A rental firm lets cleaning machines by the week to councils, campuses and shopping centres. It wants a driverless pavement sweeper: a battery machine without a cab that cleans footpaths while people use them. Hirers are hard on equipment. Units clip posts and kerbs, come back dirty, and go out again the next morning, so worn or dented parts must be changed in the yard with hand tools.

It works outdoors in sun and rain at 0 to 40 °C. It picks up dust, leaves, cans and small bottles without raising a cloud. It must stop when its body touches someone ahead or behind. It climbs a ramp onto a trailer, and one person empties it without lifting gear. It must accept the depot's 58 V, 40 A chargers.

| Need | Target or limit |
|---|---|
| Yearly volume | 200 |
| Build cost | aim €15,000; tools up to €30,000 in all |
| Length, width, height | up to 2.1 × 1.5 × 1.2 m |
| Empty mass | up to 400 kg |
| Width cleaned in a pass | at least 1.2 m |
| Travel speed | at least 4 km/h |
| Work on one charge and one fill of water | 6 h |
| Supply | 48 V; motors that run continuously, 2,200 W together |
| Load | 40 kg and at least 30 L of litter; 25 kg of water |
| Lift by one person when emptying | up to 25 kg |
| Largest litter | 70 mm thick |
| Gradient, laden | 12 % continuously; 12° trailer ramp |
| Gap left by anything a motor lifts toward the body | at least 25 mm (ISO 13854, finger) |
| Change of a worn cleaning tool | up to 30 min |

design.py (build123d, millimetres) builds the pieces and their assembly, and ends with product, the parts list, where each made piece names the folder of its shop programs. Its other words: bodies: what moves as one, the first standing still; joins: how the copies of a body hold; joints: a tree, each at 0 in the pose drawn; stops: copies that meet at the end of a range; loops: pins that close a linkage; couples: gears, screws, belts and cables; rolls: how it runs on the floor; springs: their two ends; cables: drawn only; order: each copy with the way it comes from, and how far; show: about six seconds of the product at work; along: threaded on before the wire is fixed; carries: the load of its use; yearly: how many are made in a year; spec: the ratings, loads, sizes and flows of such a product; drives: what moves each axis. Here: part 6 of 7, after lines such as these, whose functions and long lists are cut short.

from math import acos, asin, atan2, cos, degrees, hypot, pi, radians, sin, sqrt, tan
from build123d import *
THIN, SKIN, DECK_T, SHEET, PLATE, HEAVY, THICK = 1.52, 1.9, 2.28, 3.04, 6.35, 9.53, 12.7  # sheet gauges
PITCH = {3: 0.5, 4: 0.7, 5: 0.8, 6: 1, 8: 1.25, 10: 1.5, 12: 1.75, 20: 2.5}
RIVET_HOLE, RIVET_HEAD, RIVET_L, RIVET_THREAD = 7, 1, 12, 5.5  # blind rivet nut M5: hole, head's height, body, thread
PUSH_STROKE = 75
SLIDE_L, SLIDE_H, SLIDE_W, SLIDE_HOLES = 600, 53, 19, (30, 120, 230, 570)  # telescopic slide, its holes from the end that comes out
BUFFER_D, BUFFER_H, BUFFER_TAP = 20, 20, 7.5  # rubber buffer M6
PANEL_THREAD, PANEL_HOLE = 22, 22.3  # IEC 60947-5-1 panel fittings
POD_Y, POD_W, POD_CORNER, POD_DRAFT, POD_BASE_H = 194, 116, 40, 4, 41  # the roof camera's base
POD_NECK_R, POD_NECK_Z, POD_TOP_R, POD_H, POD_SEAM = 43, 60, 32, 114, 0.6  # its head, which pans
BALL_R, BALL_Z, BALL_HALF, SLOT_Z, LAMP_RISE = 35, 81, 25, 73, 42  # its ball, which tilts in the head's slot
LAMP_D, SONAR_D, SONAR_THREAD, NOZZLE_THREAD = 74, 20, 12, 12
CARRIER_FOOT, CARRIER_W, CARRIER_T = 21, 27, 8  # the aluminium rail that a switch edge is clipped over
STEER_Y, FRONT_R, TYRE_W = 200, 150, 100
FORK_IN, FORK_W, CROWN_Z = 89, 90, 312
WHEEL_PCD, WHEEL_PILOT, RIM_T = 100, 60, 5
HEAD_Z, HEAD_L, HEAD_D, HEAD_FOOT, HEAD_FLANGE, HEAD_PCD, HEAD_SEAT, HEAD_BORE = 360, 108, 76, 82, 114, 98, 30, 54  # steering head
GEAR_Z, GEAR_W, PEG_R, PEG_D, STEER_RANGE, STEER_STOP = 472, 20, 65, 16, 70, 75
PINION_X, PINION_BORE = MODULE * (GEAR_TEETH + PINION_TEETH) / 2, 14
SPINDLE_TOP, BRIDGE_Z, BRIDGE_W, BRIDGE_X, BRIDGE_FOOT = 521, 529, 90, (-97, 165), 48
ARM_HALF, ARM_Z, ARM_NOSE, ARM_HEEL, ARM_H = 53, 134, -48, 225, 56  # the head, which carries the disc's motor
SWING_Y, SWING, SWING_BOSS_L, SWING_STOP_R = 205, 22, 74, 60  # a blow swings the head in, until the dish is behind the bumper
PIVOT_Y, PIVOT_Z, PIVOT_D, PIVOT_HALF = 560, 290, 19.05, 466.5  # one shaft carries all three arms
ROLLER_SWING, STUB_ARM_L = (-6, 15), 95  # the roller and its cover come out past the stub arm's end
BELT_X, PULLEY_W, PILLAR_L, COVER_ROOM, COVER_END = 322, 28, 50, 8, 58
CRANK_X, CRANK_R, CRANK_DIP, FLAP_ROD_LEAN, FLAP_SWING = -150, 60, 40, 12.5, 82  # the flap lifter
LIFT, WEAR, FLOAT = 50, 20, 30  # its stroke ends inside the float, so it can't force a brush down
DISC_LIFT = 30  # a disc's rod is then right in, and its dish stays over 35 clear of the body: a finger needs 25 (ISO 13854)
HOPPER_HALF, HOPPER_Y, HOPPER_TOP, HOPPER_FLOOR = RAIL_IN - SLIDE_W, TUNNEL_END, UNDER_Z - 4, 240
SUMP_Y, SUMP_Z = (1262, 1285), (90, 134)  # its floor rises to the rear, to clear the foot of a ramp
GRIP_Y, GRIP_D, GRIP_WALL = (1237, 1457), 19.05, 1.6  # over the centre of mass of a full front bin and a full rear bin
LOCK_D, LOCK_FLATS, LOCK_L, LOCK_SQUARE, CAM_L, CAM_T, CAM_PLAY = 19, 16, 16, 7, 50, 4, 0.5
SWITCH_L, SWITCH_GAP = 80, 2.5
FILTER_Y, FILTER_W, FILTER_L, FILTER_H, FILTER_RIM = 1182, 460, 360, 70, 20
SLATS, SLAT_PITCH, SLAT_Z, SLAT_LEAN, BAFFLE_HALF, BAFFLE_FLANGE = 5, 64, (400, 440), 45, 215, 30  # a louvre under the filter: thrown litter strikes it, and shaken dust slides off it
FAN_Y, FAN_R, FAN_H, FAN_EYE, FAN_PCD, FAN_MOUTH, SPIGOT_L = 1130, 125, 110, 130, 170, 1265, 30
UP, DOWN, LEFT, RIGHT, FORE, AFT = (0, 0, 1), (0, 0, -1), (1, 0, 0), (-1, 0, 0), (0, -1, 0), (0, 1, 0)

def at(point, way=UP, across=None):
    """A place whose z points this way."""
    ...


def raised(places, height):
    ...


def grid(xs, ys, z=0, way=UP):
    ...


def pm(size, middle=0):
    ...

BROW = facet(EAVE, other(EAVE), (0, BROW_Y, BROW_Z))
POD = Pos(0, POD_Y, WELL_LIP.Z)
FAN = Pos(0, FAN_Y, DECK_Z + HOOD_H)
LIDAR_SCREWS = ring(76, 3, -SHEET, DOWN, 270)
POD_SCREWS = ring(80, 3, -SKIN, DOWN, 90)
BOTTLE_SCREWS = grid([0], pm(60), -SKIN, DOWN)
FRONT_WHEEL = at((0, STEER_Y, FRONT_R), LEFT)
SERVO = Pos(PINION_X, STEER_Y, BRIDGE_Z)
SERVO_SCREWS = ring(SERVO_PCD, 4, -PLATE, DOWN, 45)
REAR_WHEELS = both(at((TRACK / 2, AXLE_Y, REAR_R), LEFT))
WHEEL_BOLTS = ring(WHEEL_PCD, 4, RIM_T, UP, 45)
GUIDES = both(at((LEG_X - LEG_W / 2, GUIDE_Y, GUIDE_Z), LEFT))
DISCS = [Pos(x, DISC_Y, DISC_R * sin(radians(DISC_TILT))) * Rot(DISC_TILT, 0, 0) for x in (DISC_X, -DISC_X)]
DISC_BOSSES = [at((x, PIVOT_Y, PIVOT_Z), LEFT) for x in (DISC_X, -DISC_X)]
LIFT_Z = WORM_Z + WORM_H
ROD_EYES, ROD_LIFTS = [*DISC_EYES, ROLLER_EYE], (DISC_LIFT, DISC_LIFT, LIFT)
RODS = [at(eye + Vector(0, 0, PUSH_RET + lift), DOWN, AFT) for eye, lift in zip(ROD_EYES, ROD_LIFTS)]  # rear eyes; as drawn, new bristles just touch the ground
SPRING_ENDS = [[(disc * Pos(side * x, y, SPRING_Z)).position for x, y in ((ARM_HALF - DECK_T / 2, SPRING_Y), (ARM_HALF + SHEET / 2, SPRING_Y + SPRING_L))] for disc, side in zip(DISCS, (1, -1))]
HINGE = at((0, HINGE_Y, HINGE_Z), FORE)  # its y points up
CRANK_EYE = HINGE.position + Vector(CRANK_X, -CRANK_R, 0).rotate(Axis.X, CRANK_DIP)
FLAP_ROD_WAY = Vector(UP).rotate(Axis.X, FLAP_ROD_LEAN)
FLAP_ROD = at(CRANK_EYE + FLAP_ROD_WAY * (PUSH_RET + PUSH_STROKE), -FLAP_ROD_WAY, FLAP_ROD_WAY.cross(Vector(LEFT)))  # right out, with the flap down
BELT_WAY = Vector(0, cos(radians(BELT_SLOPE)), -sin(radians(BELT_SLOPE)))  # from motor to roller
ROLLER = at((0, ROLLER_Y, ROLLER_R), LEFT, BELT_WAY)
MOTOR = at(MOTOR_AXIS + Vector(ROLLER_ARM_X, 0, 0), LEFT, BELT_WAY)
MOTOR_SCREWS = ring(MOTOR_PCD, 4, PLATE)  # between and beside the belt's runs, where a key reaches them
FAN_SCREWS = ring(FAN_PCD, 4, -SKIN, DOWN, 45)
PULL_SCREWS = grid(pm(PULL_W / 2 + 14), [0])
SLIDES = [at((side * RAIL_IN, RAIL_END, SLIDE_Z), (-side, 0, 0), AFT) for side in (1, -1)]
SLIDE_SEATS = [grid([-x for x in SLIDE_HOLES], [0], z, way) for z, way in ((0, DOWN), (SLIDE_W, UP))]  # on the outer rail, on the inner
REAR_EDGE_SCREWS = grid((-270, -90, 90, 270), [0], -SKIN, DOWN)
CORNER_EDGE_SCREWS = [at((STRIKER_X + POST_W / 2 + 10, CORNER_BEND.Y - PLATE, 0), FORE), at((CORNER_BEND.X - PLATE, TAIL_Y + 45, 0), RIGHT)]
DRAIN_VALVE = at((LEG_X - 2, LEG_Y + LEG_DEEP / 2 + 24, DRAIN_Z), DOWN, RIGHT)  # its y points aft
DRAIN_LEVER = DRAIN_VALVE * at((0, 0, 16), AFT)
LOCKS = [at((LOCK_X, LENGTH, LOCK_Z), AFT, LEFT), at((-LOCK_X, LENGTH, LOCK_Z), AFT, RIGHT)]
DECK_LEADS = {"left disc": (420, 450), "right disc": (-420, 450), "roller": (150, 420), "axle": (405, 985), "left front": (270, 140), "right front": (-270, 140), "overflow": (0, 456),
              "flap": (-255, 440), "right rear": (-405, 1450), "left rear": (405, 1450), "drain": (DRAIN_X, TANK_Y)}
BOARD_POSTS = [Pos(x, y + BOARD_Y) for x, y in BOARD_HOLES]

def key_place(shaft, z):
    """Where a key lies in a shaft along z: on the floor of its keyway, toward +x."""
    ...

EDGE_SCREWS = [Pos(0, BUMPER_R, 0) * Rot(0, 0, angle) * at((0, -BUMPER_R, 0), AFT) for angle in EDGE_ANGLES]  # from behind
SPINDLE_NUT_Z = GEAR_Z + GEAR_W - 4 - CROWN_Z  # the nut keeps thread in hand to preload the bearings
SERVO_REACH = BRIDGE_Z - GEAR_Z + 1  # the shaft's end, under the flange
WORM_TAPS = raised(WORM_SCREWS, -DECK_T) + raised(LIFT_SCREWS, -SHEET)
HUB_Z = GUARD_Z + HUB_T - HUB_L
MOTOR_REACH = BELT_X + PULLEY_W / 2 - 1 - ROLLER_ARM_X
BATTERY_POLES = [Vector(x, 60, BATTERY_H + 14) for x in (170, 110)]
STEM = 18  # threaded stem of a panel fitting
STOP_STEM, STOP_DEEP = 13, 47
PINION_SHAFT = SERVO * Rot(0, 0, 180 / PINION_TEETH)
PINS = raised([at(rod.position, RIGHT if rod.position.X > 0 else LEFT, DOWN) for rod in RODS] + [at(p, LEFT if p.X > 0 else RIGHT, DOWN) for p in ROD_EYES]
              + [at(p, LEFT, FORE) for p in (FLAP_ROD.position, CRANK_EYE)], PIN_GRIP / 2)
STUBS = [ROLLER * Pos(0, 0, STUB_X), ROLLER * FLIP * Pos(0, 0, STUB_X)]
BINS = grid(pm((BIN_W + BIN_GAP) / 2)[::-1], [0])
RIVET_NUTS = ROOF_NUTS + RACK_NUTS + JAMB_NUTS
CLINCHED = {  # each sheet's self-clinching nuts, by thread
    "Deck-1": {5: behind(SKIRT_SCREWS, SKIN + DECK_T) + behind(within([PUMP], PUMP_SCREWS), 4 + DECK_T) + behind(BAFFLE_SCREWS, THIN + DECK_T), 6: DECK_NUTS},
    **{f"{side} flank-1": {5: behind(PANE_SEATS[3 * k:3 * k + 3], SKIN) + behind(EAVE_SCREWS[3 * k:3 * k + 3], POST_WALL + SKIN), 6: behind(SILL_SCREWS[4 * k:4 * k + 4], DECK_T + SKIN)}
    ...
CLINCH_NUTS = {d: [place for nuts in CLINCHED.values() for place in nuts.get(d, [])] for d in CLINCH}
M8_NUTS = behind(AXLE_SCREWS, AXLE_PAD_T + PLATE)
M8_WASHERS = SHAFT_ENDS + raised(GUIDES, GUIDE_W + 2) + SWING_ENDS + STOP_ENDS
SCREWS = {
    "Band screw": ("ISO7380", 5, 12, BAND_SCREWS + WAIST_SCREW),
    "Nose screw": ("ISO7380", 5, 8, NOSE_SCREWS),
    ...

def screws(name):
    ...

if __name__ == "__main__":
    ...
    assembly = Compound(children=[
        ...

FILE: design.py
        *screws("Lift screw"),  # Lift screw
        *screws("Hub screw"),  # Hub screw
        *screws("Brush screw"),  # Brush screw
        *screws("Motor screw"),  # Motor screw
        *screws("Cup screw"),  # Cup screw
        *screws("Pulley screw"),  # Pulley screw
        *screws("Belt cover screw"),  # Belt cover screw
        *screws("Stub screw"),  # Stub screw
        *screws("Idler screw"),  # Idler screw
        *screws("Cover screw"),  # Cover screw
        *screws("End flap screw"),  # End flap screw
        *screws("Hinge screw"),  # Hinge screw
        *screws("Bar screw"),  # Bar screw
        *screws("Runner screw"),  # Runner screw
        *screws("Slide screw"),  # Slide screw
        *screws("Side flap screw"),  # Side flap screw
        *screws("Handle screw"),  # Handle screw
        *screws("Pull screw"),  # Pull screw
        *screws("Cam screw"),  # Cam screw
        *screws("Buffer screw"),  # Buffer screw
        *screws("Baffle screw"),  # Baffle screw
        *screws("Fan screw"),  # Fan screw
        *screws("Hold-down screw"),  # Hold-down screw
        *screws("Pump screw"),  # Pump screw
        *screws("Rack screw"),  # Rack screw
        *screws("Unit screw"),  # Unit screw
        *screws("Box screw"),  # Box screw
        *screws("Board screw"),  # Board screw
        *screws("Lid screw"),  # Lid screw
    ])


# ---------------------------------------------------------------- the product
def names(piece, *numbers):
    """Copies of a piece: one number n gives 1 to n, two give that span."""
    first, last = (1, *numbers)[-2:]
    return [f"{piece}-{k}" for k in range(first, last + 1)]


def ones(*pieces, k=1):
    return [f"{piece}-{k}" for piece in pieces]


def made(material, finish, *pieces, **more):
    return {piece: {"folder": piece.lower().replace(" ", "_").replace("-", "_"), "material": material, "finish": finish, **more} for piece in pieces}


def unit(bought, material, finish, grams, *threads, **more):
    return {"bought": bought, "material": material, "finish": finish, "grams": grams, **({"threads": list(threads)} if threads else {}), **more}


def tapped(d, places, depth, pitch=None):
    return [{"male": False, "d": d, "pitch": pitch or PITCH[d], "from": p.position, "to": (p * Pos(0, 0, -depth)).position} for p in places]


def stem(d, length=STEM, pitch=1.5):
    return {"male": True, "d": d, "pitch": pitch, "from": (0, 0, 0), "to": (0, 0, -length)}


def z_of(place):
    return Plane(place).z_dir


def put(parts, way=UP, travel=600):
    return {"put": [parts] if isinstance(parts, str) else parts, "from": way, "travel": travel}


def lead(parts, *path):
    return {"put": [parts] if isinstance(parts, str) else parts, "path": path}


def fit(piece, places, first, last=None, travel=40):
    """Steps that put these copies in, each along its own axis."""
    ways = {}
    for k in range(first, (last or first) + 1):
        ways.setdefault(tuple(round(v, 6) + 0 for v in z_of(places[k - 1])), []).append(f"{piece}-{k}")
    return [put(parts, way, travel) for way, parts in ways.items()]


def drive_in(name, first=1, last=None, deep=0):
    *_, length, places = SCREWS[name]
    return fit(name, places, first, last or len(places), length + 8 + deep)


def clinched(sheet):
    """A sheet's self-clinching nuts: thread, first and last copy."""
    return [(d, first, first + len(places) - 1) for d, places in CLINCHED[sheet].items() for first in [1 + CLINCH_NUTS[d].index(places[0])]]


def clinch(sheet):
    return [step for d, first, last in clinched(sheet) for step in fit(f"Clinch nut M{d}", CLINCH_NUTS[d], first, last, 6)]


def panel_fitting(parts, place, nut):
    return [put(parts, z_of(place), 60), put(nut, -z_of(place), 50)]


def group(name, first, *steps):
    return {"group": name, "steps": [{"put": [first] if isinstance(first, str) else first}, *steps]}


def joined(how, first, *others):
    return [[first, other, how] for other in others]


STEEL, ALLOY = "mild steel S235", "aluminium 5052-H32"
BLACK, SILVER, GILT = "#222326 paint", "#cfd1d3 paint", "#b9a758 zinc steel"
SERVO_UNIT = "servo motor 48 V 200 W with planetary gearbox 30:1 and encoder, 60 mm flange"
AXLE_UNIT = "differential transaxle with motor 48 V 1000 W, 3000 rpm, 40:1, with encoder and spring brake with hand release and release switch"
WORM_UNIT = "worm gear motor 48 V 90 W, 30:1, 100 rpm, shaft 18"
ROD_UNIT = "electric linear actuator 12 V, 1500 N, 6 mm/s, stroke 75, 205 between eyes, with potentiometer"  # 3 A, eyes 205 apart, with end switches
LIGHT_ROD_UNIT = "electric linear actuator 12 V, 200 N, 45 mm/s, stroke 75, 205 between eyes, with potentiometer"  # in the same case; a disc's weight takes 90 N, and the board's current limit leaves under 70 N at its dish's edge
HINGE_UNIT = "continuous hinge, zinc-plated steel 1.2, 40 open, cut to 480, with plain holes 4.8"
SLIDE_UNIT = "full-extension telescopic ball slide 53 x 19 x 600, three rails, with end stops, 120 kg a pair"
MOTOR_UNIT = "brushless motor 48 V 800 W, 1500 rpm, with Hall sensors"
FAN_UNIT = "centrifugal fan with brushless motor 48 V 200 W, 2800 rpm, spigot 100"
TAPER_UNIT, LOWER_UNIT = "taper roller bearing 30206, 30 x 62 x 17.25", "taper roller bearing 32008, 40 x 68 x 19"
LIDAR_UNIT = "lidar, 16 lines, 24 V 10 W, Ethernet"
POD_UNIT, CAMERA_UNIT = "pan and tilt network camera 24 V 6 W, two geared motors with encoders", "network camera 24 V 2 W for a panel hole"
STOP_UNIT = "sealed emergency stop switch, M22 stem, 30 mm mushroom, two opening contacts"
ANTENNA_UNIT, CONTROL_UNIT = "satellite antenna, M22 stem", "radio hand control with two sticks and its own cell"
BOTTLE_UNIT, LOCK_UNIT = "fire extinguisher 0.4 kg", "cam lock, barrel 19 x 16, square drive, with nut"
FRONT_UNIT, REAR_UNIT = "solid rubber wheel 300 x 100, for two bearings 6204, 300 kg", "solid rubber wheel 320 x 100, 4 x M10 on 100, 300 kg"
EDGE_UNIT, REAR_EDGE_UNIT, CORNER_EDGE_UNIT = (f"safety switch edge {size}, on its aluminium carrier with slot nuts M5, 8k2 end resistor"
                                               for size in ("42 x 40, curved", "40 x 60, 716 long, with a coiled lead", "40 x 60, with an active 90 degree corner"))
DRAIN_UNIT = "bulkhead drain cock M12, bore 7, with hose tail and lever"
GUIDE_UNIT = "solid wheel 100 x 32 with axle sleeve, polyurethane tread, 200 kg"

UNIT_RATINGS = {
    "Steering drive": ("servo drive 48 V 15 A, CAN", 450), "Brush driver": ("DC motor driver 48 V, 2 x 10 A, CAN", 450), "Fan driver": ("brushless driver 48 V 10 A, CAN", 300),
    "Converter 24 V": ("isolated DC converter 48 V to 24 V 10 A", 600), "Converter 12 V": ("isolated DC converter 48 V to 12 V 25 A", 650),
    "Roller controller": ("brushless motor controller 48 V 50 A, CAN", 1100), "Traction controller": ("traction controller 48 V 80 A, with brake output, enable and creep inputs, CAN", 1500),
    "Fuse box": ("fuse box 58 V with eight branch fuses and return bar", 600),
    **dict.fromkeys(("Contactor", "Second contactor"), ("contactor 48 V 150 A with precharge and mirror contact, coil 24 V", 500)),
    "Computer": ("fanless computer 24 V 45 W with inertial unit, CAN", 1900), "Router": ("4G router with Ethernet switch and radio receiver, 24 V 8 W", 600),
    "Satellite receiver": ("RTK satellite receiver 24 V 3 W", 400), "Safety relay": ("configurable safety relay 24 V, two channels, three outputs, with reset, five contact inputs and four switch edge inputs", 400),
}
PIECES = {
    **made(STEEL, BLACK, "Rail", "Front member", "Cross member", "Head plate", "Deck", "Runner", "Axle hanger", "Pivot hanger", "Leg", "Outrigger", "Rod lug", "Flap rod lug", "Strap pad", "Battery tray", "Tank tray", "Post",
           "Post foot", "Roof rail", "Bow", "Rear bow", "Roof ear", "Left rib", "Right rib", "Display frame", "Lidar bracket", "Lidar cap", "Crown", "Fork plate", "Servo bridge", "Disc arm", "Arm web", "Disc boss", "Spring lug",
           "Swing stop", "Disc head", "Head boss", "Stop plate", "Lift plate", "Eye lug", "Torque tube", "Drive arm", "Stub arm", "Idler arm", "Roller boss", "Clevis web", "Roller lug",
           "Leg foot", "Drain tab", "Striker post", "Corner bar", "Tunnel", "Sill", "Drive cheek", "Open cheek", "Tunnel cover", "Flap bar", "Flap crank"),
    **made(STEEL, "zinc steel", "Bumper strap", "Strap gusset", "Left bumper tab", "Right bumper tab", "Bumper bar", "End clamp", "Side clamp", "Pinion washer", "Hub washer"),
    **made(ALLOY, SILVER, "Fascia", "Skirt", "Tail", "Nose", "Camera well", "Well floor", "Left flank", "Right flank", "Back", "Roof", "Hatch", "Hopper floor", "Left hopper side", "Right hopper side",
           "Hopper lid", "Throat", "Bin guide", "Row guide"),
    **made(ALLOY, BLACK, "Belt cover", "Belt back"),
    **made(ALLOY, "aluminium", "Left skirt frame", "Right skirt frame", "Power rack", "Signal rack", "Board box", "Box lid", "Long stiffener", "Short stiffener", "Slot cover", "Front bin floor", "Rear bin floor", "Front bin side", "Rear bin side", "Hood", "Hood end", "Shaker frame", "Baffle side", "Baffle slat"),
    **made(ALLOY, "#85878a paint", "Guard dish"),
    **made("acrylic", "#0c0c0e plastic", "Band", "Left corner pane", "Right corner pane", "Left flank pane", "Right flank pane"),
    **made("acrylic", "clear", "Display pane"),
    **made("structural steel S355", BLACK, "Spindle", threads=[{"male": True, "d": 20, "pitch": 2.5, "from": (0, 0, SPINDLE_TOP - CROWN_Z), "to": (0, 0, SPINDLE_NUT_Z + 4)}]),
    **made("steel C45", "blackened steel", "Steering gear", "Pinion"),
    **made("steel C45", "zinc steel", "Front axle", "Pivot shaft", "Swing pin", "Drive stub", "Idler stub"),
    **made("stainless 304", "stainless steel", "Swing spring"),
    **made("free-cutting steel 11SMnPb30", GILT, "Axle spacer", "Brush hub", "Pulley spacer", "Drive cup", "Idler cup"),
    **made("aluminium 6061-T6", "aluminium", "Steering head", "Magnet holder", "Bin grip"),
    **made("free-cutting steel 11SMnPb30", "bright steel", "Preload spacer"),
    **made("acetal (POM)", "white plastic", "Pivot bush"),
    **made("rubber NR", "#701a18 rubber", "Front flap", "Rear flap", "Side flap"),
    **made("rubber NR", "black rubber", "Roller shield"),
    **made("foam", "black rubber", "Rod collar"),
    **made("HDPE", "white plastic", "Tank"),
    **made("FR4", "green", "Board"),
    "Switch edge": unit(EDGE_UNIT, "rubber", "#62656b rubber", 950),
    "Edge carrier": unit(EDGE_UNIT, "aluminium", "aluminium", 330, *tapped(5, raised(EDGE_SCREWS, -HEAVY), CARRIER_T)),
    "Rear switch edge": unit(REAR_EDGE_UNIT, "rubber", "#62656b rubber", 710),
    "Rear edge carrier": unit(REAR_EDGE_UNIT, "aluminium", "aluminium", 230, *tapped(5, raised(REAR_EDGE_SCREWS, -SKIN), CARRIER_T)),
    "Corner switch edge": unit(CORNER_EDGE_UNIT, "rubber", "#62656b rubber", 220),
    "Corner edge carrier": unit(CORNER_EDGE_UNIT, "aluminium", "aluminium", 60, *tapped(5, raised(CORNER_EDGE_SCREWS, -PLATE), CARRIER_T)),
    "Roof gasket": unit("self-adhesive EPDM sponge strip 10 x 5, closed to a ring", "foam", "black rubber", 25),
    "Tank pad": unit("self-adhesive EPDM sponge strip 15 x 3, cut to 380", "foam", "black rubber", 3),
    "Hopper seal": unit("self-adhesive nylon brush strip 6 x 19, cut to 616", "PA6", "black plastic", 35),
    "Cross seal": unit("self-adhesive nylon brush strip 6 x 4, cut to 660", "PA6", "black plastic", 10),
    "Display": unit("LED text panel 80 x 16 dots, 24 V 25 W", "PC", "#23262b plastic", 1100),
    "Lamp": unit("round LED lamp 74, 12 V 3 W, M22 stem", "PC", "white plastic", 70, stem(PANEL_THREAD)),
    "Nozzle": unit("bulkhead spray nozzle M12 with 45 degree tip, 50 degree flat fan and anti-drip check valve, 0.2 L/min", "stainless steel", "chrome", 25, stem(NOZZLE_THREAD, pitch=1)),
    "Sonar": unit("ultrasonic sensor 24 V, M12 stem", "PBT", "black plastic", 15, stem(SONAR_THREAD, pitch=1)),
    "Front camera": unit(CAMERA_UNIT, "aluminium", "chrome", 60, stem(PANEL_THREAD)),
    "Front camera lens": unit(CAMERA_UNIT, "PC", "#1f3328 plastic", 20),
    "Rear camera": unit(CAMERA_UNIT, "aluminium", "chrome", 60, stem(PANEL_THREAD)),
    "Rear camera lens": unit(CAMERA_UNIT, "PC", "#1f3328 plastic", 20),
    "Roof camera": unit(POD_UNIT, "ASA", "white plastic", 330, *tapped(4, raised(POD_SCREWS, -SKIN), 10)),
    "Roof camera head": unit(POD_UNIT, "ASA", "white plastic", 130),
    "Roof camera lens": unit(POD_UNIT, "PC", "black plastic", 88),
    "Roof camera lamp": unit(POD_UNIT, "PC", "#c4c8cd plastic", 2),
    "Lidar base": unit(LIDAR_UNIT, "aluminium", "aluminium", 350, *tapped(4, raised(LIDAR_SCREWS, -SHEET), 10)),
    "Lidar head": unit(LIDAR_UNIT, "PC", "#141518 plastic", 600),
    "Antenna base": unit(ANTENNA_UNIT, "aluminium", "black paint", 170, stem(PANEL_THREAD)),
    "Antenna dome": unit(ANTENNA_UNIT, "ASA", "white plastic", 90),
    "Radio aerial": unit("puck aerial for 4G and 868 MHz, M22 stem", "ASA", "black plastic", 130, stem(PANEL_THREAD)),
    "Stop button": unit(STOP_UNIT, "zinc", "chrome", 30, stem(PANEL_THREAD, STOP_STEM)),
    "Stop button contacts": unit(STOP_UNIT, "PA6", "black plastic", 28),
    "Stop button head": unit(STOP_UNIT, "PA6", "red plastic", 8),
    "Speaker": unit("outdoor speaker 100, 10 W, M22 stem", "ASA", "white plastic", 140, stem(PANEL_THREAD)),
    "Light strip": unit("sealed LED light bar 990, 12 V 6 W", "PC", "white plastic", 130),
    "Charge socket": unit("charging socket 58 V 40 A with pilot contact and cap, M22 stem", "PA6", "black plastic", 70, stem(PANEL_THREAD, 30)),
    "Isolator": unit("battery isolator switch 48 V 150 A, M22 stem", "PA6", "red plastic", 160, stem(PANEL_THREAD, 40)),
    "Reset button": unit("sealed push button switch, M22 stem, one closing contact", "PA6", "blue plastic", 30, stem(PANEL_THREAD, 30)),
    "Release knob": unit("key-locked pull knob with Bowden cable, M22 stem; the key is captive while it is pulled", "PA6", "yellow plastic", 210, stem(PANEL_THREAD, 30)),
    "Water inlet": unit("bulkhead hose coupling with check valve and flow limiter 4 L/min, M22 stem", "brass", "nickel", 110, stem(PANEL_THREAD, 30)),
    "Hand control": unit(CONTROL_UNIT, "ABS", "black plastic", 380),
    "Control stick": unit(CONTROL_UNIT, "aluminium", "red paint", 4),
    "Extinguisher holder": unit("extinguisher bracket with spring clip, 56", "steel", "zinc steel", 160, *tapped(5, raised(BOTTLE_SCREWS, -SKIN), 7.5)),
    "Extinguisher": unit(BOTTLE_UNIT, "steel", "#c8102e paint", 650),
    "Extinguisher valve": unit(BOTTLE_UNIT, "brass", "chrome", 70),
    "Taper cup": unit(TAPER_UNIT, "bearing steel 100Cr6", "ground steel", 76),
    "Taper cone": unit(TAPER_UNIT, "bearing steel 100Cr6 ring and rollers, pressed steel cage", "ground steel", 154),
    "Lip seal": unit("rotary shaft seal 40 x 62 x 7, type A, nbr", "rubber", "black rubber", 27),
    "Lower cup": unit(LOWER_UNIT, "bearing steel 100Cr6", "ground steel", 89),
    "Lower cone": unit(LOWER_UNIT, "bearing steel 100Cr6 ring and rollers, pressed steel cage", "ground steel", 181),
    "Lower seal": unit("rotary shaft seal 50 x 68 x 8, type A, nbr", "rubber", "black rubber", 28),
    "Bearing inner ring": {"bought": "BEARING 6204-2RS"},
    "Bearing outer ring": {"bought": "BEARING 6204-2RS"},
    "Gear key": unit("parallel key DIN6885 A 8 x 7 x 25, steel C45", "steel C45", "bright steel", 10),
    "Pinion key": unit("parallel key DIN6885 A 5 x 5 x 25, steel C45", "steel C45", "bright steel", 5),
    **dict.fromkeys(("Disc key", "Pulley key"), unit("parallel key DIN6885 A 6 x 6 x 20, steel C45", "steel C45", "bright steel", 5)),
    "Stop peg": unit("grooved pin ISO8740 16 x 55", "steel", "bright steel", 86),
    "Drive pin": {"bought": "ISO2338 8x80"},
    **dict.fromkeys(("Bridge dowel", "Idler dowel"), {"bought": "ISO2338 8x16"}),
    "Spindle washer": {"bought": "ISO7089 M20"},
    "Spindle nut": {"bought": "ISO7040 M20"},
    "Encoder magnet": unit("neodymium magnet 6 x 3, magnetised across its diameter", "NdFeB", "nickel", 0.6),
    "Steering encoder": unit("absolute magnetic encoder 14 bit, 24 V, for a magnet up to 1 mm off its axis", "aluminium", "black paint", 80),
    "Steering servo": unit(SERVO_UNIT, "aluminium", "black paint", 2300, *tapped(5, raised(SERVO_SCREWS, -PLATE), 12)),
    "Servo shaft": unit(SERVO_UNIT, "steel", "bright steel", 150, *tapped(5, [at((0, 0, -SERVO_REACH), DOWN)], 14)),
    "Front rim": unit(FRONT_UNIT, "steel", "black paint", 1900),
    "Front tyre": unit(FRONT_UNIT, "rubber", "#34332f rubber", 4300),
    "Transaxle": unit(AXLE_UNIT, "aluminium", "#3a3c40 paint", 17500),
    "Brake switch": unit(AXLE_UNIT, "PA6", "black plastic", 20),
    "Half shaft": unit(AXLE_UNIT, "steel", "blackened steel", 2000, *tapped(10, raised(WHEEL_BOLTS, -RIM_T), 14)),
    "Rear rim": unit(REAR_UNIT, "steel", "black paint", 2200),
    "Rear tyre": unit(REAR_UNIT, "rubber", "#34332f rubber", 4800),
    "Anti-tip wheel": unit(GUIDE_UNIT, "PA6", "black rubber", 220),
    "Anti-tip sleeve": unit(GUIDE_UNIT, "steel", "zinc steel", 16),
    "Stop buffer": unit("polyurethane rubber bush 38 x 19 x 30, 90 Shore A", "rubber", "#b5651d rubber", 31),
    "Disc motor": unit(WORM_UNIT, "aluminium", "#2b2c2f paint", 2400, *tapped(6, WORM_TAPS, 14)),
    "Disc shaft": unit(WORM_UNIT, "steel", "bright steel", 250, *tapped(6, [at((0, 0, HUB_Z + 1), DOWN)], 18)),
    "Disc brush": unit("side broom 520, nylon bristles in a polypropylene plate", "PP", "#23262b plastic", 1700),
    "Roller rod case": unit(ROD_UNIT, "aluminium and zinc", "aluminium", 430),
    "Roller rod motor": unit(ROD_UNIT, "steel", "black paint", 273),
    "Roller rod": unit(ROD_UNIT, "stainless steel", "chrome", 280),
    **dict.fromkeys(("Push rod case", "Flap rod case"), unit(LIGHT_ROD_UNIT, "aluminium and zinc", "aluminium", 430)),
    **dict.fromkeys(("Push rod motor", "Flap rod motor"), unit(LIGHT_ROD_UNIT, "steel", "black paint", 273)),
    **dict.fromkeys(("Push rod", "Flap rod"), unit(LIGHT_ROD_UNIT, "stainless steel", "chrome", 280)),
    "Hinge leaf": unit(HINGE_UNIT, "steel", "zinc steel", 150),
    "Flap leaf": unit(HINGE_UNIT, "steel", "zinc steel", 120),
    "Outer slide rail": unit(SLIDE_UNIT, "steel", "zinc steel", 700, *tapped(5, SLIDE_SEATS[0], 5.5)),
    "Middle slide rail": unit(SLIDE_UNIT, "steel", "zinc steel", 550),
    "Inner slide rail": unit(SLIDE_UNIT, "steel", "zinc steel", 450, *tapped(5, SLIDE_SEATS[1], 7)),
    "Clevis pin": unit("grooved clevis pin 6 x 38", "steel", "zinc steel", 9),
    "Pin clip": {"bought": "DIN6799 5"},
    "Roller brush": unit("roller broom 280 x 520, eight rows of nylon bristles", "PP", "#b8c35c plastic", 3200),
    "Roller motor": unit(MOTOR_UNIT, "aluminium", "black paint", 5900, *tapped(8, raised(MOTOR_SCREWS, -PLATE), 16)),
    "Roller motor shaft": unit(MOTOR_UNIT, "steel", "bright steel", 570, *tapped(6, [Pos(0, 0, MOTOR_REACH)], 18)),
    "Small pulley": unit("timing pulley HTD 8M, 22 teeth, flanged, bore 18 with keyway", "steel", "blackened steel", 430),
    "Large pulley": unit("timing pulley HTD 8M, 64 teeth, bore 20 with keyway", "aluminium", "aluminium", 1080),
    "Belt": unit("timing belt round-tooth 8 mm, 20 wide, endless, 920 long, 115 teeth", "rubber", "black rubber", 90, flexible=True),
    "Pillar": unit("hexagon pillar M6, 50 long, stud and tapped end", "steel", "zinc steel", 35, stem(6, 8, 1), *tapped(6, [Pos(0, 0, PILLAR_L)], 14)),
    "Handle": unit("bow handle 160, M6", "PA6", "black plastic", 80, *tapped(6, grid(pm(80), [0], 0, DOWN), 14)),
    "Hatch pull": unit("recessed pull 130, closed back, for rear mounting, M5", "PA6", "black plastic", 90, *tapped(5, raised(PULL_SCREWS, -SKIN), 12)),
    "Lock barrel": unit(LOCK_UNIT, "zinc", "chrome", 16, stem(LOCK_D, LOCK_L, 1)),
    "Lock plug": unit(LOCK_UNIT, "zinc", "chrome", 15, *tapped(4, [at((0, 0, -LOCK_L - CAM_T - 0.1), DOWN)], 9)),
    "Lock cam": unit("cranked cam 50 for cam locks, 4 thick", "steel", "zinc steel", 39),
    "Hopper switch": unit("inductive safety switch M12 x 80, 24 V, range 4 on all metals", "brass", "nickel", 45, {"male": True, "d": SONAR_THREAD, "pitch": 1, "from": (0, 0, SWITCH_L), "to": (0, 0, 0)}),
    "Lock nut": unit(LOCK_UNIT, "steel", "zinc steel", 5, *tapped(LOCK_D, [Pos(0, 0, 4)], 4, 1)),
    "Filter": unit("pleated panel filter 460 x 360 x 70, 3.1 m2, water-repellent, with a steel screen and a gasket on each face", "polyester", "#8fb4d9 plastic", 2400),  # 70 with its foam gaskets squeezed by a third; the pillars set that
    "Star knob": unit("star knob 32, M6x12 stud, DIN 6336", "PA6", "black plastic", 14, stem(6, 12, 1)),
    "Buffer": unit("rubber buffer mount 20 x 20 M6, two tapped holes", "rubber", "black rubber", 16, *tapped(6, [at((0, 0, 0), DOWN), Pos(0, 0, BUFFER_H)], BUFFER_TAP)),
    "Exhaust hose": unit("flexible extraction hose 100, cut to 315", "rubber", "#55585e rubber", 170, flexible=True),
    "Hose clip": unit("worm-drive hose clamp 90 to 110, band 9", "stainless steel", "stainless steel", 30),
    "Exhaust vent": unit("snap-in louvred vent with spigot 100", "ASA", "grey plastic", 70),
    "Tank strap": unit("ratchet strap 35, polyester webbing with bolt-on end plates, 1260 long", "polyester webbing", "black fabric", 380),
    "Battery strap": unit("ratchet strap 35, polyester webbing with bolt-on end plates, 1130 long", "polyester webbing", "black fabric", 360),
    "Shaker": unit("vibration motor 12 V 25 W", "aluminium", "aluminium", 900),
    "Filter pillar": unit("hexagon pillar M6, 70 long, stud and tapped end", "steel", "zinc steel", 45, stem(6, 8, 1), *tapped(6, [Pos(0, 0, FILTER_H)], 14)),
    "Fan case": unit(FAN_UNIT, "aluminium", "black paint", 2900, *tapped(5, raised(FAN_SCREWS, -SKIN), 8)),
    "Impeller": unit(FAN_UNIT, "aluminium", "aluminium", 450),
    "Filler cap": unit("push-in filler cap 50", "rubber", "black rubber", 40),
    "Level switch": unit("float switch with reed contact, 12 V, stem 380, on a push-in bung 25", "PP", "grey plastic", 45),
    "Drain spigot": unit("spin-weld hose fitting 10", "HDPE", "white plastic", 3),
    "Drain valve": unit(DRAIN_UNIT, "brass", "nickel", 85, stem(SONAR_THREAD, pitch=1)),
    "Drain lever": unit(DRAIN_UNIT, "brass", "red paint", 35),
    "Pump": unit("diaphragm pump 12 V 25 W with strainer, two outlets and pressure switch, 3 bar", "PA6", "black plastic", 650),
    "Battery": unit("lithium iron phosphate battery 51.2 V 150 Ah with protection board, thermistor and handles", "steel", "#2f4f7a paint", 57000, *tapped(8, [Pos(pole) for pole in BATTERY_POLES], 14)),
    "Terminal fuse": unit("battery terminal fuse 58 V 100 A in its holder, M8 stud", "PA6", "red plastic", 60, stem(8, 11, PITCH[8])),
    **{name: unit(rating, "aluminium", "#55585e paint", grams) for name, (rating, grams) in UNIT_RATINGS.items()},
    "Standoff": {"bought": "STANDOFF M3x10"},
    "Gland": unit("cable gland M22 for several cables", "PA6", "grey plastic", 14, stem(PANEL_THREAD, 8)),
    "Grommet": unit("rubber membrane grommet for a 40 mm hole, 2 mm panel", "rubber", "black rubber", 7, flexible=True),  # the leads pierce its membrane, which is not drawn
    "Lidar grommet": unit("long rubber bush for a 14 mm hole, 11 mm wall", "rubber", "black rubber", 2, flexible=True),
    "Hood grommet": unit("rubber cable seal for a 14 mm hole, 5 mm cable", "rubber", "black rubber", 1, flexible=True),
    "Arm grommet": unit("rubber grommet for a 14 mm hole, 14 x 9, 2 mm panel", "rubber", "black rubber", 1, flexible=True),
    "Dip tube": unit("push-in dip tube 10 x 390 with hose nipple", "PP", "grey plastic", 18),
    "Tank nipple": unit("push-in hose nipple 10", "PP", "grey plastic", 2),
    "Large panel nut": unit("hex lock nut M22x1.5", "brass", "nickel", 7, *tapped(PANEL_THREAD, [Pos(0, 0, 4)], 4, 1.5)),
    "Small panel nut": unit("hex lock nut M12x1", "brass", "nickel", 4, *tapped(SONAR_THREAD, [Pos(0, 0, 4)], 4, 1)),
    "Rivet nut": unit("blind rivet nut M5, flat head, sheet 0.5-3, steel", "steel", "zinc steel", 2, *tapped(5, [Pos(0, 0, RIVET_THREAD - RIVET_L)], RIVET_THREAD)),
    "Clinch nut M4": {"bought": "CLINCH M4"},
    "Clinch nut M5": {"bought": "CLINCH M5"},
    "Clinch nut M6": {"bought": "CLINCH M6"},
    "Shaker stud": {"bought": "STUD M5x16"},
    "Nut M5": {"bought": "ISO7040 M5"},
    "Nut M8": {"bought": "ISO7040 M8"},
    "Washer M6": unit("large washer ISO7093 M6, 18 x 1.6, zinc steel", "steel", "zinc steel", 3),
    "Washer M8": unit("large washer ISO7093 M8, 24 x 2, zinc steel", "steel", "zinc steel", 6),
    "Pane sleeve": unit("flanged spacer sleeve 10 x 5.3 x 3.2, flange 16", "stainless steel", "stainless steel", 3),
    "Mount sleeve": unit("spacer sleeve 10 x 5.3 x 3", "stainless steel", "stainless steel", 1.3),
    **{name: {"bought": f"{standard} M{d}x{length}", "finish": "stainless steel" if standard == "ISO7380" else "zinc steel"} for name, (standard, d, length, _) in SCREWS.items()},
}

SIDES = ((1, "left"), (2, "right"))
ROWS = ((0, "front"), (1, "rear"))  # of bins
LIFTS = ((1, "left disc"), (2, "right disc"), (3, "roller"))
BODIES = {
    "frame": ["Deck-1"],
    "fork": [*ones("Spindle", "Crown", "Gear key", "Steering gear", "Stop peg", "Spindle washer", "Spindle nut", "Magnet holder", "Encoder magnet", "Front axle", "Taper cone", "Lower cone", "Preload spacer"),
             *(c for piece in ("Fork plate", "Axle spacer", "Bearing inner ring", "Front axle bolt") for c in names(piece, 2))],
    "pinion": ones("Servo shaft", "Pinion", "Pinion key", "Pinion washer", "Pinion screw"),
    "front wheel": ["Front rim-1", "Front tyre-1", *names("Bearing outer ring", 2)],
    "roller frame": [*ones("Torque tube", "Drive arm", "Stub arm", "Idler arm", "Clevis web", "Drive cup", "Idler cup", "Roller motor", "Belt", "Belt cover", "Belt back", "Roller lug"), *names("Pillar", 2), *names("Belt cover screw", 2),
                     *names("Roller boss", 2), *names("Pivot bush", 5, 6), *names("Bearing outer ring", 3, 5), *names("Cup screw", 6), *names("Motor screw", 4), *names("Idler screw", 2), *names("Idler dowel", 2)],
    "roller": [*ones("Roller brush", "Drive stub", "Idler stub", "Pulley spacer", "Large pulley", "Stub screw"), *names("Drive pin", 2), *names("Roller shield", 2), *names("Bearing inner ring", 3, 5),
               "Pulley key-2", "Pulley screw-2", "Hub washer-4", "Hub washer-5"],
    "roller rotor": [*ones("Roller motor shaft", "Small pulley", "Pulley key", "Pulley screw"), "Hub washer-3"],
    "impeller": ["Impeller-1"],
    "drain lever": ["Drain lever-1"],
    "camera head": ["Roof camera head-1"],
    "camera ball": ones("Roof camera lens", "Roof camera lamp"),
    "flap": [*ones("Flap leaf", "Front flap", "Flap bar"), *names("Flap crank", 2), *names("Bar screw", 4)],
    "flap rod case": ones("Flap rod case", "Flap rod motor"),
    "flap rod": ["Flap rod-1", "Clevis pin-8", "Pin clip-8"],
    "hopper": [*ones("Hopper floor", "Left hopper side", "Right hopper side", "Hopper lid", "Throat", "Bin guide", "Hatch", "Hatch pull", "Rear switch edge", "Rear edge carrier"), *names("Row guide", 2), *names("Rear edge screw", 4), *names("Slide screw", 8),
               *(c for piece in ("Inner slide rail", "Pull screw", "Lock barrel", "Lock nut") for c in names(piece, 2))],
}
UNLOCKED = {"left lock": 90, "right lock": 90}
DRAWN_OUT = UNLOCKED | dict.fromkeys(("hopper", "left slide", "right slide"), SLIDE_L / 2)
JOINTS = [
    {"name": "steer", "type": "hinge", "on": "frame", "moves": "fork", "at": (0, STEER_Y, HEAD_Z + HEAD_L / 2), "axis": UP, "range": pm(STEER_RANGE)},
    {"name": "steer motor", "type": "hinge", "on": "frame", "moves": "pinion", "at": SERVO.position, "axis": UP},
    {"name": "front wheel", "type": "hinge", "on": "fork", "moves": "front wheel", "at": FRONT_WHEEL.position, "axis": LEFT},
    {"name": "roller swing", "type": "hinge", "on": "frame", "moves": "roller frame", "at": (0, PIVOT_Y, PIVOT_Z), "axis": LEFT, "range": ROLLER_SWING},
    {"name": "roller", "type": "hinge", "on": "roller frame", "moves": "roller", "at": ROLLER.position, "axis": RIGHT},
    {"name": "roller motor", "type": "hinge", "on": "roller frame", "moves": "roller rotor", "at": MOTOR.position, "axis": RIGHT},
    {"name": "fan", "type": "hinge", "on": "frame", "moves": "impeller", "at": (0, FAN_Y, FAN.position.Z + FAN_H), "axis": UP},
    {"name": "camera pan", "type": "hinge", "on": "frame", "moves": "camera head", "at": (POD * Pos(0, 0, (POD_BASE_H + POD_NECK_Z) / 2)).position, "axis": UP, "range": pm(170)},
    {"name": "camera tilt", "type": "hinge", "on": "camera head", "moves": "camera ball", "at": (POD * Pos(0, 0, BALL_Z)).position, "axis": RIGHT, "range": (-10, 60)},
    {"name": "drain", "type": "hinge", "on": "frame", "moves": "drain lever", "at": DRAIN_LEVER.position, "axis": FORE, "range": (0, 90), "holds_by": ones("Drain valve", "Drain lever")},
    {"name": "flap", "type": "hinge", "on": "frame", "moves": "flap", "at": HINGE.position, "axis": RIGHT, "range": (0, FLAP_SWING)},
    {"name": "flap rod swivel", "type": "hinge", "on": "frame", "moves": "flap rod case", "at": FLAP_ROD.position, "axis": LEFT, "range": (-7, 7)},
    {"name": "flap lift", "type": "slide", "on": "flap rod case", "moves": "flap rod", "at": CRANK_EYE, "axis": FLAP_ROD_WAY, "range": (0, PUSH_STROKE)},
    *({"name": f"{side} slide", "type": "slide", "on": "frame", "moves": f"{side} middle rail", "at": SLIDES[k - 1].position, "axis": AFT, "range": (0, SLIDE_L / 2), "after": UNLOCKED | {"hopper": SLIDE_L / 2}} for k, side in SIDES),
    {"name": "hopper", "type": "slide", "on": "left middle rail", "moves": "hopper", "at": SLIDES[0].position, "axis": AFT, "range": (0, SLIDE_L / 2), "after": UNLOCKED},
]
DRIVES = [
    {"joint": "steer", "by": ["Steering servo-1", "Servo shaft-1"], "rated": 60, "peak": 140, "speed": 45},
    {"joint": "roller", "by": ["Roller motor-1", "Roller motor shaft-1"], "rated": 14, "peak": 28, "speed": 3090},
    {"joint": "fan", "by": ["Fan case-1", "Impeller-1"], "rated": 0.6, "peak": 1, "speed": 16800},
    {"joint": "camera pan", "by": ones("Roof camera", "Roof camera head"), "rated": 0.05, "peak": 0.08, "speed": 60},
    {"joint": "camera tilt", "by": ones("Roof camera head", "Roof camera lens"), "rated": 0.05, "peak": 0.08, "speed": 50},
    {"joint": "flap lift", "by": ones("Flap rod case", "Flap rod"), "rated": 200, "peak": 200, "speed": 45, "brake": True},
]
JOINS, LOOPS, SPRINGS = [], [{"between": ["flap rod", "flap"], "at": CRANK_EYE, "axis": LEFT}], []
STOPS = [{"joint": "hopper", "at": 0, "between": ["Hopper floor-1", "Sill-1"]}]
for k, side in SIDES:
    BODIES |= {
        f"{side} wheel": [*ones("Half shaft", "Rear rim", "Rear tyre", k=k), *names("Wheel bolt", 4 * k - 3, 4 * k)],
        f"{side} anti-tip wheel": [f"Anti-tip wheel-{k}"],
        f"{side} disc arm": [*ones("Disc arm", "Arm web", "Disc boss", "Spring lug", "Swing pin", "Swing stop", "Stop buffer", "Swing spring", "Arm grommet", k=k), *names("Pivot bush", 2 * k - 1, 2 * k), *names("Eye lug", 2 * k - 1, 2 * k),
                             *names("Shaft screw", 2 * k + 1, 2 * k + 2), *names("Washer M8", 2 * k + 3, 2 * k + 4), f"Shaft screw-{k + 6}", f"Washer M8-{k + 8}"],
        f"{side} disc head": [*ones("Disc head", "Head boss", "Stop plate", "Disc motor", "Lift plate", k=k), *names("Pivot bush", 2 * k + 5, 2 * k + 6), *names("Worm screw", 4 * k - 3, 4 * k), *names("Lift screw", 4 * k - 3, 4 * k)],
        f"{side} middle rail": [f"Middle slide rail-{k}"],
        **{f"{side} {row} bin": [f"{row.title()} bin floor-{k}", *names(f"{row.title()} bin side", 2 * k - 1, 2 * k), f"Bin grip-{2 * k - 1 + j}"] for j, row in ROWS},
        f"{side} disc": [*ones("Disc shaft", "Disc key", "Brush hub", "Guard dish", "Disc brush", "Hub washer", "Hub screw", k=k), *names("Brush screw", 3 * k - 2, 3 * k), *names("Washer M6", 3 * k - 2, 3 * k)],
        f"{side} lock": ones("Lock plug", "Lock cam", "Cam screw", k=k),
    }
    JOINTS += [
        {"name": f"{side} wheel", "type": "hinge", "on": "frame", "moves": f"{side} wheel", "at": REAR_WHEELS[k - 1].position, "axis": LEFT},
        {"name": f"{side} anti-tip wheel", "type": "hinge", "on": "frame", "moves": f"{side} anti-tip wheel", "at": GUIDES[k - 1].position, "axis": LEFT},
        {"name": f"{side} disc swing", "type": "hinge", "on": "frame", "moves": f"{side} disc arm", "at": DISC_BOSSES[k - 1].position, "axis": RIGHT, "range": (-4, 6)},
        {"name": f"{side} disc yield", "type": "hinge", "on": f"{side} disc arm", "moves": f"{side} disc head", "at": (DISCS[k - 1] * Pos(0, SWING_Y, LIFT_Z)).position, "axis": z_of(DISCS[0]) * (2 * k - 3), "range": (0, SWING)},
        {"name": f"{side} disc", "type": "hinge", "on": f"{side} disc head", "moves": f"{side} disc", "at": (DISCS[k - 1] * Pos(0, 0, ARM_Z)).position, "axis": z_of(DISCS[0]) * (2 * k - 3)},
        *({"name": f"{side} {row} bin", "type": "slide", "on": "hopper", "moves": f"{side} {row} bin", "at": (BINS[k - 1].position.X, GRIP_Y[j], HOPPER_FLOOR), "axis": UP, "range": (0, HOPPER_TOP - SUMP_Z[0] + 10), "comes_out": True,
         "holds_by": "hand", "after": DRAWN_OUT} for j, row in ROWS),
        {"name": f"{side} lock", "type": "hinge", "on": "hopper", "moves": f"{side} lock", "at": LOCKS[k - 1].position, "axis": (AFT, FORE)[k - 1], "range": (0, 90), "holds_by": ones("Lock barrel", "Lock plug", k=k)},
    ]
    DRIVES += [
        {"joint": f"{side} wheel", "by": ["Transaxle-1", f"Half shaft-{k}"], "rated": 58, "peak": 118, "speed": 450, "brake": True},
        {"joint": f"{side} disc", "by": ones("Disc motor", "Disc shaft", k=k), "rated": 6, "peak": 14, "speed": 600},
    ]
    STOPS += [{"joint": f"{side} disc yield", "at": angle, "between": ones("Stop plate", "Stop buffer", k=k)} for angle in (0, SWING)]
    SPRINGS += [{"copy": f"Swing spring-{k}", "from": [f"{side} disc head", SPRING_ENDS[k - 1][0]], "to": [f"{side} disc arm", SPRING_ENDS[k - 1][1]]}]
    JOINS += (joined("weld", f"Rail-{k}", "Front member-1", *names("Cross member", 4), "Deck-1", *ones("Runner", "Pivot hanger", "Axle hanger", "Outrigger", "Striker post", k=k)) + joined("weld", f"Axle hanger-{k}", "Deck-1")
              + joined("weld", f"Striker post-{k}", f"Corner bar-{k}") + joined("crimp", f"Striker post-{k}", *names("Rivet nut", 2 * k + 11, 2 * k + 12))
              + joined("weld", f"Leg-{k}", f"Outrigger-{k}", f"Leg foot-{k}", "Deck-1") + joined("weld", f"Bumper strap-{k}", f"Strap gusset-{k}")
              + joined("weld", f"Roof rail-{k}", *names("Post", 2 * k - 1, 2 * k), "Bow-1", "Rear bow-1", *names("Roof ear", 2 * k - 1, 2 * k)) + joined("weld", f"{side.title()} rib-1", "Deck-1", f"Roof rail-{k}", "Display frame-1")
              + joined("weld", f"Disc arm-{k}", *ones("Disc boss", "Arm web", "Spring lug", "Swing stop", k=k), *names("Eye lug", 2 * k - 1, 2 * k)) + joined("press", f"Disc boss-{k}", *names("Pivot bush", 2 * k - 1, 2 * k))
              + joined("weld", f"Arm web-{k}", f"Swing stop-{k}") + joined("press", f"Swing stop-{k}", f"Stop buffer-{k}")
              + joined("weld", f"Head boss-{k}", *ones("Disc head", "Stop plate", k=k)) + joined("press", f"Head boss-{k}", *names("Pivot bush", 2 * k + 5, 2 * k + 6)) + joined("snap", f"Disc arm-{k}", f"Arm grommet-{k}")
              + joined("press", f"Roller boss-{k}", f"Pivot bush-{k + 4}") + joined("weld", f"{side.title()} hopper side-1", "Hopper floor-1", "Hopper lid-1", "Throat-1", "Hatch-1") + joined("glue", f"Runner-{k}", f"Hopper seal-{k}")
              + [join for j, row in ROWS for wall in names(f"{row.title()} bin side", 2 * k - 1, 2 * k) for join in joined("weld", wall, f"{row.title()} bin floor-{k}", f"Bin grip-{2 * k - 1 + j}")]
              + joined("glue", f"{side.title()} flank-1", f"Light strip-{k}", f"{side.title()} flank pane-1")
              + joined("weld", f"Lidar bracket-{k}", f"Lidar cap-{k}") + joined("press", f"Lidar bracket-{k}", f"Lidar grommet-{k}") + joined("clamp", f"Extinguisher holder-{k}", f"Extinguisher-{k}")
              + joined("press", "Front rim-1", f"Bearing outer ring-{k}"))
for k, lift in LIFTS:
    arm, kind, copy, newtons, speed = ("roller frame", "Roller rod", 1, 1500, 6) if k == 3 else (f"{lift} arm", "Push rod", k, 200, 45)
    case, motor, rod = ones(f"{kind} case", f"{kind} motor", kind, k=copy)
    JOINS += joined("glue", case, motor)
    BODIES |= {f"{lift} rod case": [case, motor], f"{lift} rod": [rod, f"Clevis pin-{k + 3}", f"Pin clip-{k + 3}"]}
    JOINTS += [
        {"name": f"{lift} rod swivel", "type": "hinge", "on": "frame", "moves": f"{lift} rod case", "at": RODS[k - 1].position, "axis": LEFT, "range": (-5, 5)},
        {"name": f"{lift} lift", "type": "slide", "on": f"{lift} rod case", "moves": f"{lift} rod", "at": ROD_EYES[k - 1], "axis": UP, "range": (-WEAR, ROD_LIFTS[k - 1])},
    ]
    LOOPS += [{"between": [f"{lift} rod", arm], "at": ROD_EYES[k - 1], "axis": LEFT}]  # the arm hangs on this pin by its weight; its float in the slot is no joint here
    DRIVES += [{"joint": f"{lift} lift", "by": [case, rod], "rated": newtons, "peak": newtons, "speed": speed, "brake": True}]

# Welds are MIG fillets in steel, stitched along sheet, and TIG in aluminium; glue is acrylic foam tape, but retaining compound for the magnet and its holder, and for the push rods' motors, which come fixed to their cases.
# Screws without a lock nut are set with medium threadlocker, but for those at acrylic, on the roof, on the skirts and at the roller's cover; it is not listed as a join
# Sealant closes the body's fixed seams and the bend reliefs, and is not drawn
JOINS += (joined("weld", "Head plate-1", "Front member-1", "Cross member-1") + joined("weld", "Front member-1", *names("Strap pad", 2))
          + [[f"Post-{k}", f"Post foot-{k}", "weld"] for k in range(1, 5)]
          + joined("weld", "Deck-1", *names("Post foot", 4), *names("Rod lug", 6), *names("Flap rod lug", 2), "Battery tray-1", "Tank tray-1") + joined("glue", "Deck-1", *names("Rod collar", 6)) + joined("glue", "Tank tray-1", *names("Tank pad", 2))
          + joined("weld", "Cross member-2", "Drive cheek-1", "Open cheek-1") + joined("weld", "Cross member-3", "Tunnel-1", "Drive cheek-1", "Open cheek-1")
          + joined("weld", "Hatch-1", "Hopper lid-1") + joined("glue", "Cross member-4", "Cross seal-1")
          + joined("press", "Drive cup-1", "Bearing outer ring-3", "Bearing outer ring-5") + joined("press", "Idler cup-1", "Bearing outer ring-4")
          + [[f"Roof ear-{k}", f"Rivet nut-{k}", "crimp"] for k in range(1, 5)] + [[f"Post-{post}", nut, "crimp"] for post, k in ((1, 5), (2, 7), (4, 9), (3, 11)) for nut in names("Rivet nut", k, k + 1)]
          + [join for sheet in CLINCHED for d, first, last in clinched(sheet) for join in joined("press", sheet, *names(f"Clinch nut M{d}", first, last))]
          + [join for side in names("Baffle side", 2) for join in joined("weld", side, *names("Baffle slat", SLATS))]
          + joined("press", "Shaker frame-1", *names("Shaker stud", 4)) + joined("glue", "Roof-1", "Roof gasket-1", *names("Long stiffener", 2), *names("Short stiffener", 2))
          + joined("press", "Steering head-1", *ones("Taper cup", "Lip seal", "Lower cup", "Lower seal")) + joined("press", "Spindle-1", "Lower cone-1") + joined("press", "Head plate-1", *names("Bridge dowel", 2))
          + joined("weld", "Crown-1", "Spindle-1", *names("Fork plate", 2)) + joined("weld", "Drive arm-1", "Torque tube-1", "Roller boss-1", "Clevis web-1") + joined("weld", "Stub arm-1", "Torque tube-1", "Roller boss-2")
          + joined("weld", "Clevis web-1", "Roller lug-1") + joined("weld", "Tunnel-1", "Drive cheek-1", "Open cheek-1") + joined("weld", "Sill-1", "Drive cheek-1", "Open cheek-1") + joined("weld", "Flap bar-1", *names("Flap crank", 2))
          + joined("glue", "Flap rod case-1", "Flap rod motor-1")
          + joined("weld", "Hood-1", *names("Hood end", 2)) + joined("weld", "Hopper floor-1", "Hatch-1", "Bin guide-1", *names("Row guide", 2)) + joined("weld", "Bin guide-1", *names("Row guide", 2)) + joined("weld", "Camera well-1", "Nose-1", "Well floor-1") + joined("weld", "Bumper bar-1", "Left bumper tab-1", "Right bumper tab-1")
          + joined("glue", "Nose-1", "Display pane-1") + joined("glue", "Magnet holder-1", "Spindle-1", "Encoder magnet-1")
          + joined("press", "Board box-1", *names("Standoff", len(BOARD_POSTS))) + joined("press", "Steering gear-1", "Stop peg-1")
          + joined("press", "Stub arm-1", *names("Idler dowel", 2)) + joined("press", "Drive stub-1", "Drive pin-1", "Roller shield-1") + joined("press", "Idler stub-1", "Drive pin-2", "Roller shield-2")
          + joined("snap", "Deck-1", *names("Grommet", len(DECK_LEADS))) + joined("snap", "Tank-1", "Filler cap-1", "Dip tube-1", "Level switch-1", *names("Tank nipple", 2))
          + joined("weld", "Tank-1", "Drain spigot-1") + joined("weld", "Leg-1", "Drain tab-1")
          + [[sheet, f"Hood grommet-{k}", "snap"] for k, sheet in enumerate(ones("Hood", "Shaker frame", "Well floor"), 1)]
          + joined("press", "Exhaust hose-1", "Fan case-1", "Exhaust vent-1") + joined("clamp", "Exhaust hose-1", *names("Hose clip", 2))
          + joined("snap", "Back-1", "Exhaust vent-1") + joined("rests", "Hand control-1", "Roof-1"))

DISC_UP = z_of(DISCS[0])
KEY_WAY = z_of(PINION_SHAFT * key_place(PINION_BORE, 0))
ORDER = [
    # the frame is welded and coated
    {"put": ["Rail-1"]}, put(["Front member-1", *names("Cross member", 4)], RIGHT, 100), put("Rail-2", RIGHT, 100), put(names("Strap pad", 2), FORE, 40), put("Head plate-1", UP, 100),
    put(names("Runner", 2), DOWN, 100), put(names("Pivot hanger", 2), DOWN, 100), group("deck", "Deck-1", *clinch("Deck-1")), put("@deck", UP, 200),
    put(names("Axle hanger", 2), DOWN, 400), put([*names("Outrigger", 2), *names("Flap rod lug", 2)], DOWN, 150), put(names("Leg", 2), DOWN, 500), put(names("Leg foot", 2), DOWN, 150), put("Drain tab-1", AFT, 40),
    put(names("Striker post", 2), AFT, 100), put(names("Corner bar", 2), DOWN, 100),
    group("tunnel", "Tunnel-1", *clinch("Tunnel-1"), put("Drive cheek-1", LEFT, 60), put("Sill-1", AFT, 60), *clinch("Sill-1"), put("Open cheek-1", RIGHT, 60), *clinch("Open cheek-1")), put("@tunnel", DOWN, 450),
    put(["Battery tray-1", "Tank tray-1", *names("Rod lug", 6), *names("Post foot", 4)], UP, 100), put(names("Post", 4), UP, 100),
    put(names("Roof rail", 2), UP, 100), put(["Bow-1", "Rear bow-1", *names("Roof ear", 4)], UP, 100),
    group("ribs", "Display frame-1", put(["Left rib-1", "Right rib-1"], BROW.z_dir, 200)), put("@ribs", FORE, 300),
    put(names("Grommet", len(DECK_LEADS)), UP, 20), *fit("Rivet nut", RIVET_NUTS, 1, len(RIVET_NUTS), 20), put("Cross seal-1", DOWN, 100),
    group("baffle", "Baffle side-1", put(names("Baffle slat", SLATS), RIGHT, 40), put("Baffle side-2", RIGHT, 40)), put("@baffle", DOWN, 200), *drive_in("Baffle screw"),
    # push rods
    put([*names("Push rod case", 2), *names("Push rod motor", 2), *names("Push rod", 2), *ones("Roller rod case", "Roller rod motor", "Roller rod")], DOWN, 400),
    *fit("Clevis pin", PINS, 1, 3, 45), put(names("Pin clip", 3), UP, 15),
    put(names("Rod collar", 6)[::2], LEFT, 40), put(names("Rod collar", 6)[1::2], RIGHT, 40),
    # steering: the lower cone is pressed on at the bench, over its seal
    group("head", "Steering head-1", put("Lower cup-1", DOWN, 60), put("Taper cup-1", UP, 60), put("Slot cover-1", UP, 60)), put("@head", DOWN, 200), *drive_in("Head screw"), put(names("Bridge dowel", 2), UP, 30),
    group("fork", "Crown-1", put("Spindle-1", UP, 60), put(names("Fork plate", 2), DOWN, 60), put("Lower seal-1", UP, 200), put("Lower cone-1", UP, 200), put("Preload spacer-1", UP, 100), put("Magnet holder-1", UP, 20), put("Encoder magnet-1", UP, 20)),
    put("@fork", DOWN, 300), put("Taper cone-1", UP, 120), lead("Gear key-1", (4.5, 0, 0), (0, 0, 100)), put("Lip seal-1", UP, 90),
    group("gear", "Steering gear-1", put("Stop peg-1", DOWN, 60)), put("@gear", UP, 120), put("Spindle washer-1", UP, 60), put("Spindle nut-1", UP, 60),
    group("servo", "Servo bridge-1", put(["Steering servo-1", "Servo shaft-1"], UP, 100), *drive_in("Servo screw"), put("Pinion key-1", KEY_WAY, 15), put("Pinion-1", DOWN, 80), put("Pinion washer-1", DOWN, 40),
          *drive_in("Pinion screw"), put("Steering encoder-1", UP, 60), *drive_in("Encoder screw")), put("@servo", UP, 150), *drive_in("Bridge screw"),
    group("front wheel", ["Front rim-1", "Front tyre-1"], put(ones("Bearing inner ring", "Bearing outer ring"), LEFT, 60), put("Front axle-1", RIGHT, 200), put(ones("Bearing inner ring", "Bearing outer ring", k=2), RIGHT, 100),
          put("Axle spacer-1", LEFT, 80), put("Axle spacer-2", RIGHT, 80)), put("@front wheel", DOWN, 300), *drive_in("Front axle bolt"),
    # rear axle
    put(["Transaxle-1", "Brake switch-1", *names("Half shaft", 2)], DOWN, 300), *drive_in("Transaxle bolt"), *fit("Nut M8", M8_NUTS, 1, 8, 20),
    put(ones("Rear rim", "Rear tyre"), LEFT, 200), put(ones("Rear rim", "Rear tyre", k=2), RIGHT, 200), *drive_in("Wheel bolt"),
    # roller
    put("Rear flap-1", DOWN, 140), put("End clamp-1", DOWN, 140), *drive_in("End flap screw"),
    group("drive cup", "Drive cup-1", *(put(ones("Bearing inner ring", "Bearing outer ring", k=k), RIGHT, 50) for k in (5, 3))),
    group("drive stub", "Drive stub-1", put("Drive pin-1", Plane(STUBS[0]).y_dir, 100), put("Roller shield-1", LEFT, 100)),
    group("roller frame", "Torque tube-1", put("Drive arm-1", LEFT, 60), put("Stub arm-1", RIGHT, 60), put("Roller boss-1", LEFT, 60), put("Roller boss-2", RIGHT, 60), put("Clevis web-1", LEFT, 60), put("Roller lug-1", LEFT, 60),
          put(names("Idler dowel", 2), RIGHT, 30), put("Pivot bush-5", LEFT, 40), put("Pivot bush-6", RIGHT, 40), put("@drive cup", LEFT, 60), *drive_in("Cup screw", 1, 3), put("@drive stub", RIGHT, 120), put("Pulley spacer-1", LEFT, 60),
          put("Belt back-1", LEFT, 80), put(["Roller motor-1", "Roller motor shaft-1"], RIGHT, 100), put(names("Pulley key", 2), BELT_WAY, 15), put(["Small pulley-1", "Large pulley-1"], LEFT, 60),
          put(names("Hub washer", 3, 4), LEFT, 20), *drive_in("Pulley screw"), {"put": ["Belt-1"], "in_place": "wound"}, *drive_in("Motor screw", deep=25),
          put(names("Pillar", 2), LEFT, 80), put("Belt cover-1", LEFT, 80), *drive_in("Belt cover screw")),
    put("@roller frame", DOWN, 400), put("Pivot shaft-1", LEFT, 1000), put("Side flap-1", DOWN, 100), put("Side clamp-1", DOWN, 100), *drive_in("Side flap screw", 1, 3),
    # front flap
    put(ones("Flap rod case", "Flap rod motor", "Flap rod"), -FLAP_ROD_WAY, 300), *fit("Clevis pin", PINS, 7, 7, 45), put("Pin clip-7", AFT, 15),
    group("flap", "Flap bar-1", put(names("Flap crank", 2), FORE, 40), put("Front flap-1", AFT, 20), put(["Hinge leaf-1", "Flap leaf-1"], AFT, 20), *drive_in("Bar screw")),
    put("@flap", DOWN, 140), *drive_in("Hinge screw"), *fit("Clevis pin", PINS, 8, 8, 45), put("Pin clip-8", AFT, 15),
]
for k, side in SIDES:  # disc arms
    out = (LEFT, RIGHT)[k - 1]
    ORDER += [
        group(f"{side} head", f"Disc head-{k}", put(f"Head boss-{k}", DISC_UP, 100), put(f"Stop plate-{k}", DISC_UP, 40),
              put(ones("Disc motor", "Disc shaft", k=k), DISC_UP, 120), *drive_in("Worm screw", 4 * k - 3, 4 * k),
              put(f"Lift plate-{k}", DISC_UP, 40), *drive_in("Lift screw", 4 * k - 3, 4 * k), put(f"Pivot bush-{2 * k + 5}", DISC_UP, 40), put(f"Pivot bush-{2 * k + 6}", -DISC_UP, 40),
              put(f"Disc key-{k}", LEFT, 15), put(f"Brush hub-{k}", -DISC_UP, 60), put(f"Hub washer-{k}", -DISC_UP, 20), *drive_in("Hub screw", k, k)),
        group(f"{side} arm", f"Disc arm-{k}", put([f"Arm web-{k}", *names("Eye lug", 2 * k - 1, 2 * k)], DISC_UP, 80), put(f"Spring lug-{k}", out, 20), put(f"Disc boss-{k}", out, 150), put(f"Swing stop-{k}", DISC_UP, 100),
              put(f"Pivot bush-{2 * k - 1}", LEFT, 40), put(f"Pivot bush-{2 * k}", RIGHT, 40), put(f"Arm grommet-{k}", DISC_UP, 60),
              put(f"Stop buffer-{k}", -DISC_UP, 40), put(f"Washer M8-{k + 8}", -DISC_UP, 20), *drive_in("Shaft screw", k + 6, k + 6),
              put(f"Swing pin-{k}", DISC_UP, 150), put(f"@{side} head", -DISC_UP, 120), *fit("Washer M8", M8_WASHERS, 2 * k + 3, 2 * k + 4, 20), *drive_in("Shaft screw", 2 * k + 1, 2 * k + 2),
              put(f"Swing spring-{k}", out, 40)),
        put(f"@{side} arm", out, 250) | {"aside": {f"Push rod-{k}": (0, 0, DISC_LIFT)}}, put(f"Washer M8-{k}", out, 60), *drive_in("Shaft screw", k, k),
    ]
ORDER += [
    *fit("Clevis pin", PINS, 4, 6, 45), put(names("Pin clip", 4, 6), UP, 15),
    *(group(f"{side} skirt frame", f"{side.title()} skirt frame-1", *clinch(f"{side.title()} skirt frame-1")) for _, side in SIDES),
    lead("@left skirt frame", (0, 0, -70), (150, 0, 0)), lead("@right skirt frame", (0, 0, -70), (-150, 0, 0)), *drive_in("Stay screw"),
    put(ones("Anti-tip wheel", "Anti-tip sleeve"), LEFT, 60), put(ones("Anti-tip wheel", "Anti-tip sleeve", k=2), RIGHT, 60), *fit("Washer M8", M8_WASHERS, 3, 4, 20), *drive_in("Guide bolt"),
    *panel_fitting(ones("Drain valve", "Drain lever"), DRAIN_VALVE, "Small panel nut-13"),
    # on the deck
    put("Hopper switch-1", UP, 100), put("Small panel nut-7", UP, 40), put("Small panel nut-8", DOWN, 70), put("Hopper seal-1", RIGHT, 40), put("Hopper seal-2", LEFT, 40),
    put(names("Filter pillar", 4), UP, 100), put("Filter-1", UP, 600),
    group("shaker", "Shaker frame-1", put([*names("Shaker stud", 4), "Hood grommet-2"], UP, 20), put("Shaker-1", DOWN, 100), put(names("Nut M5", 4), DOWN, 12), put(names("Buffer", 4), UP, 20), *drive_in("Buffer screw", 1, 4)),
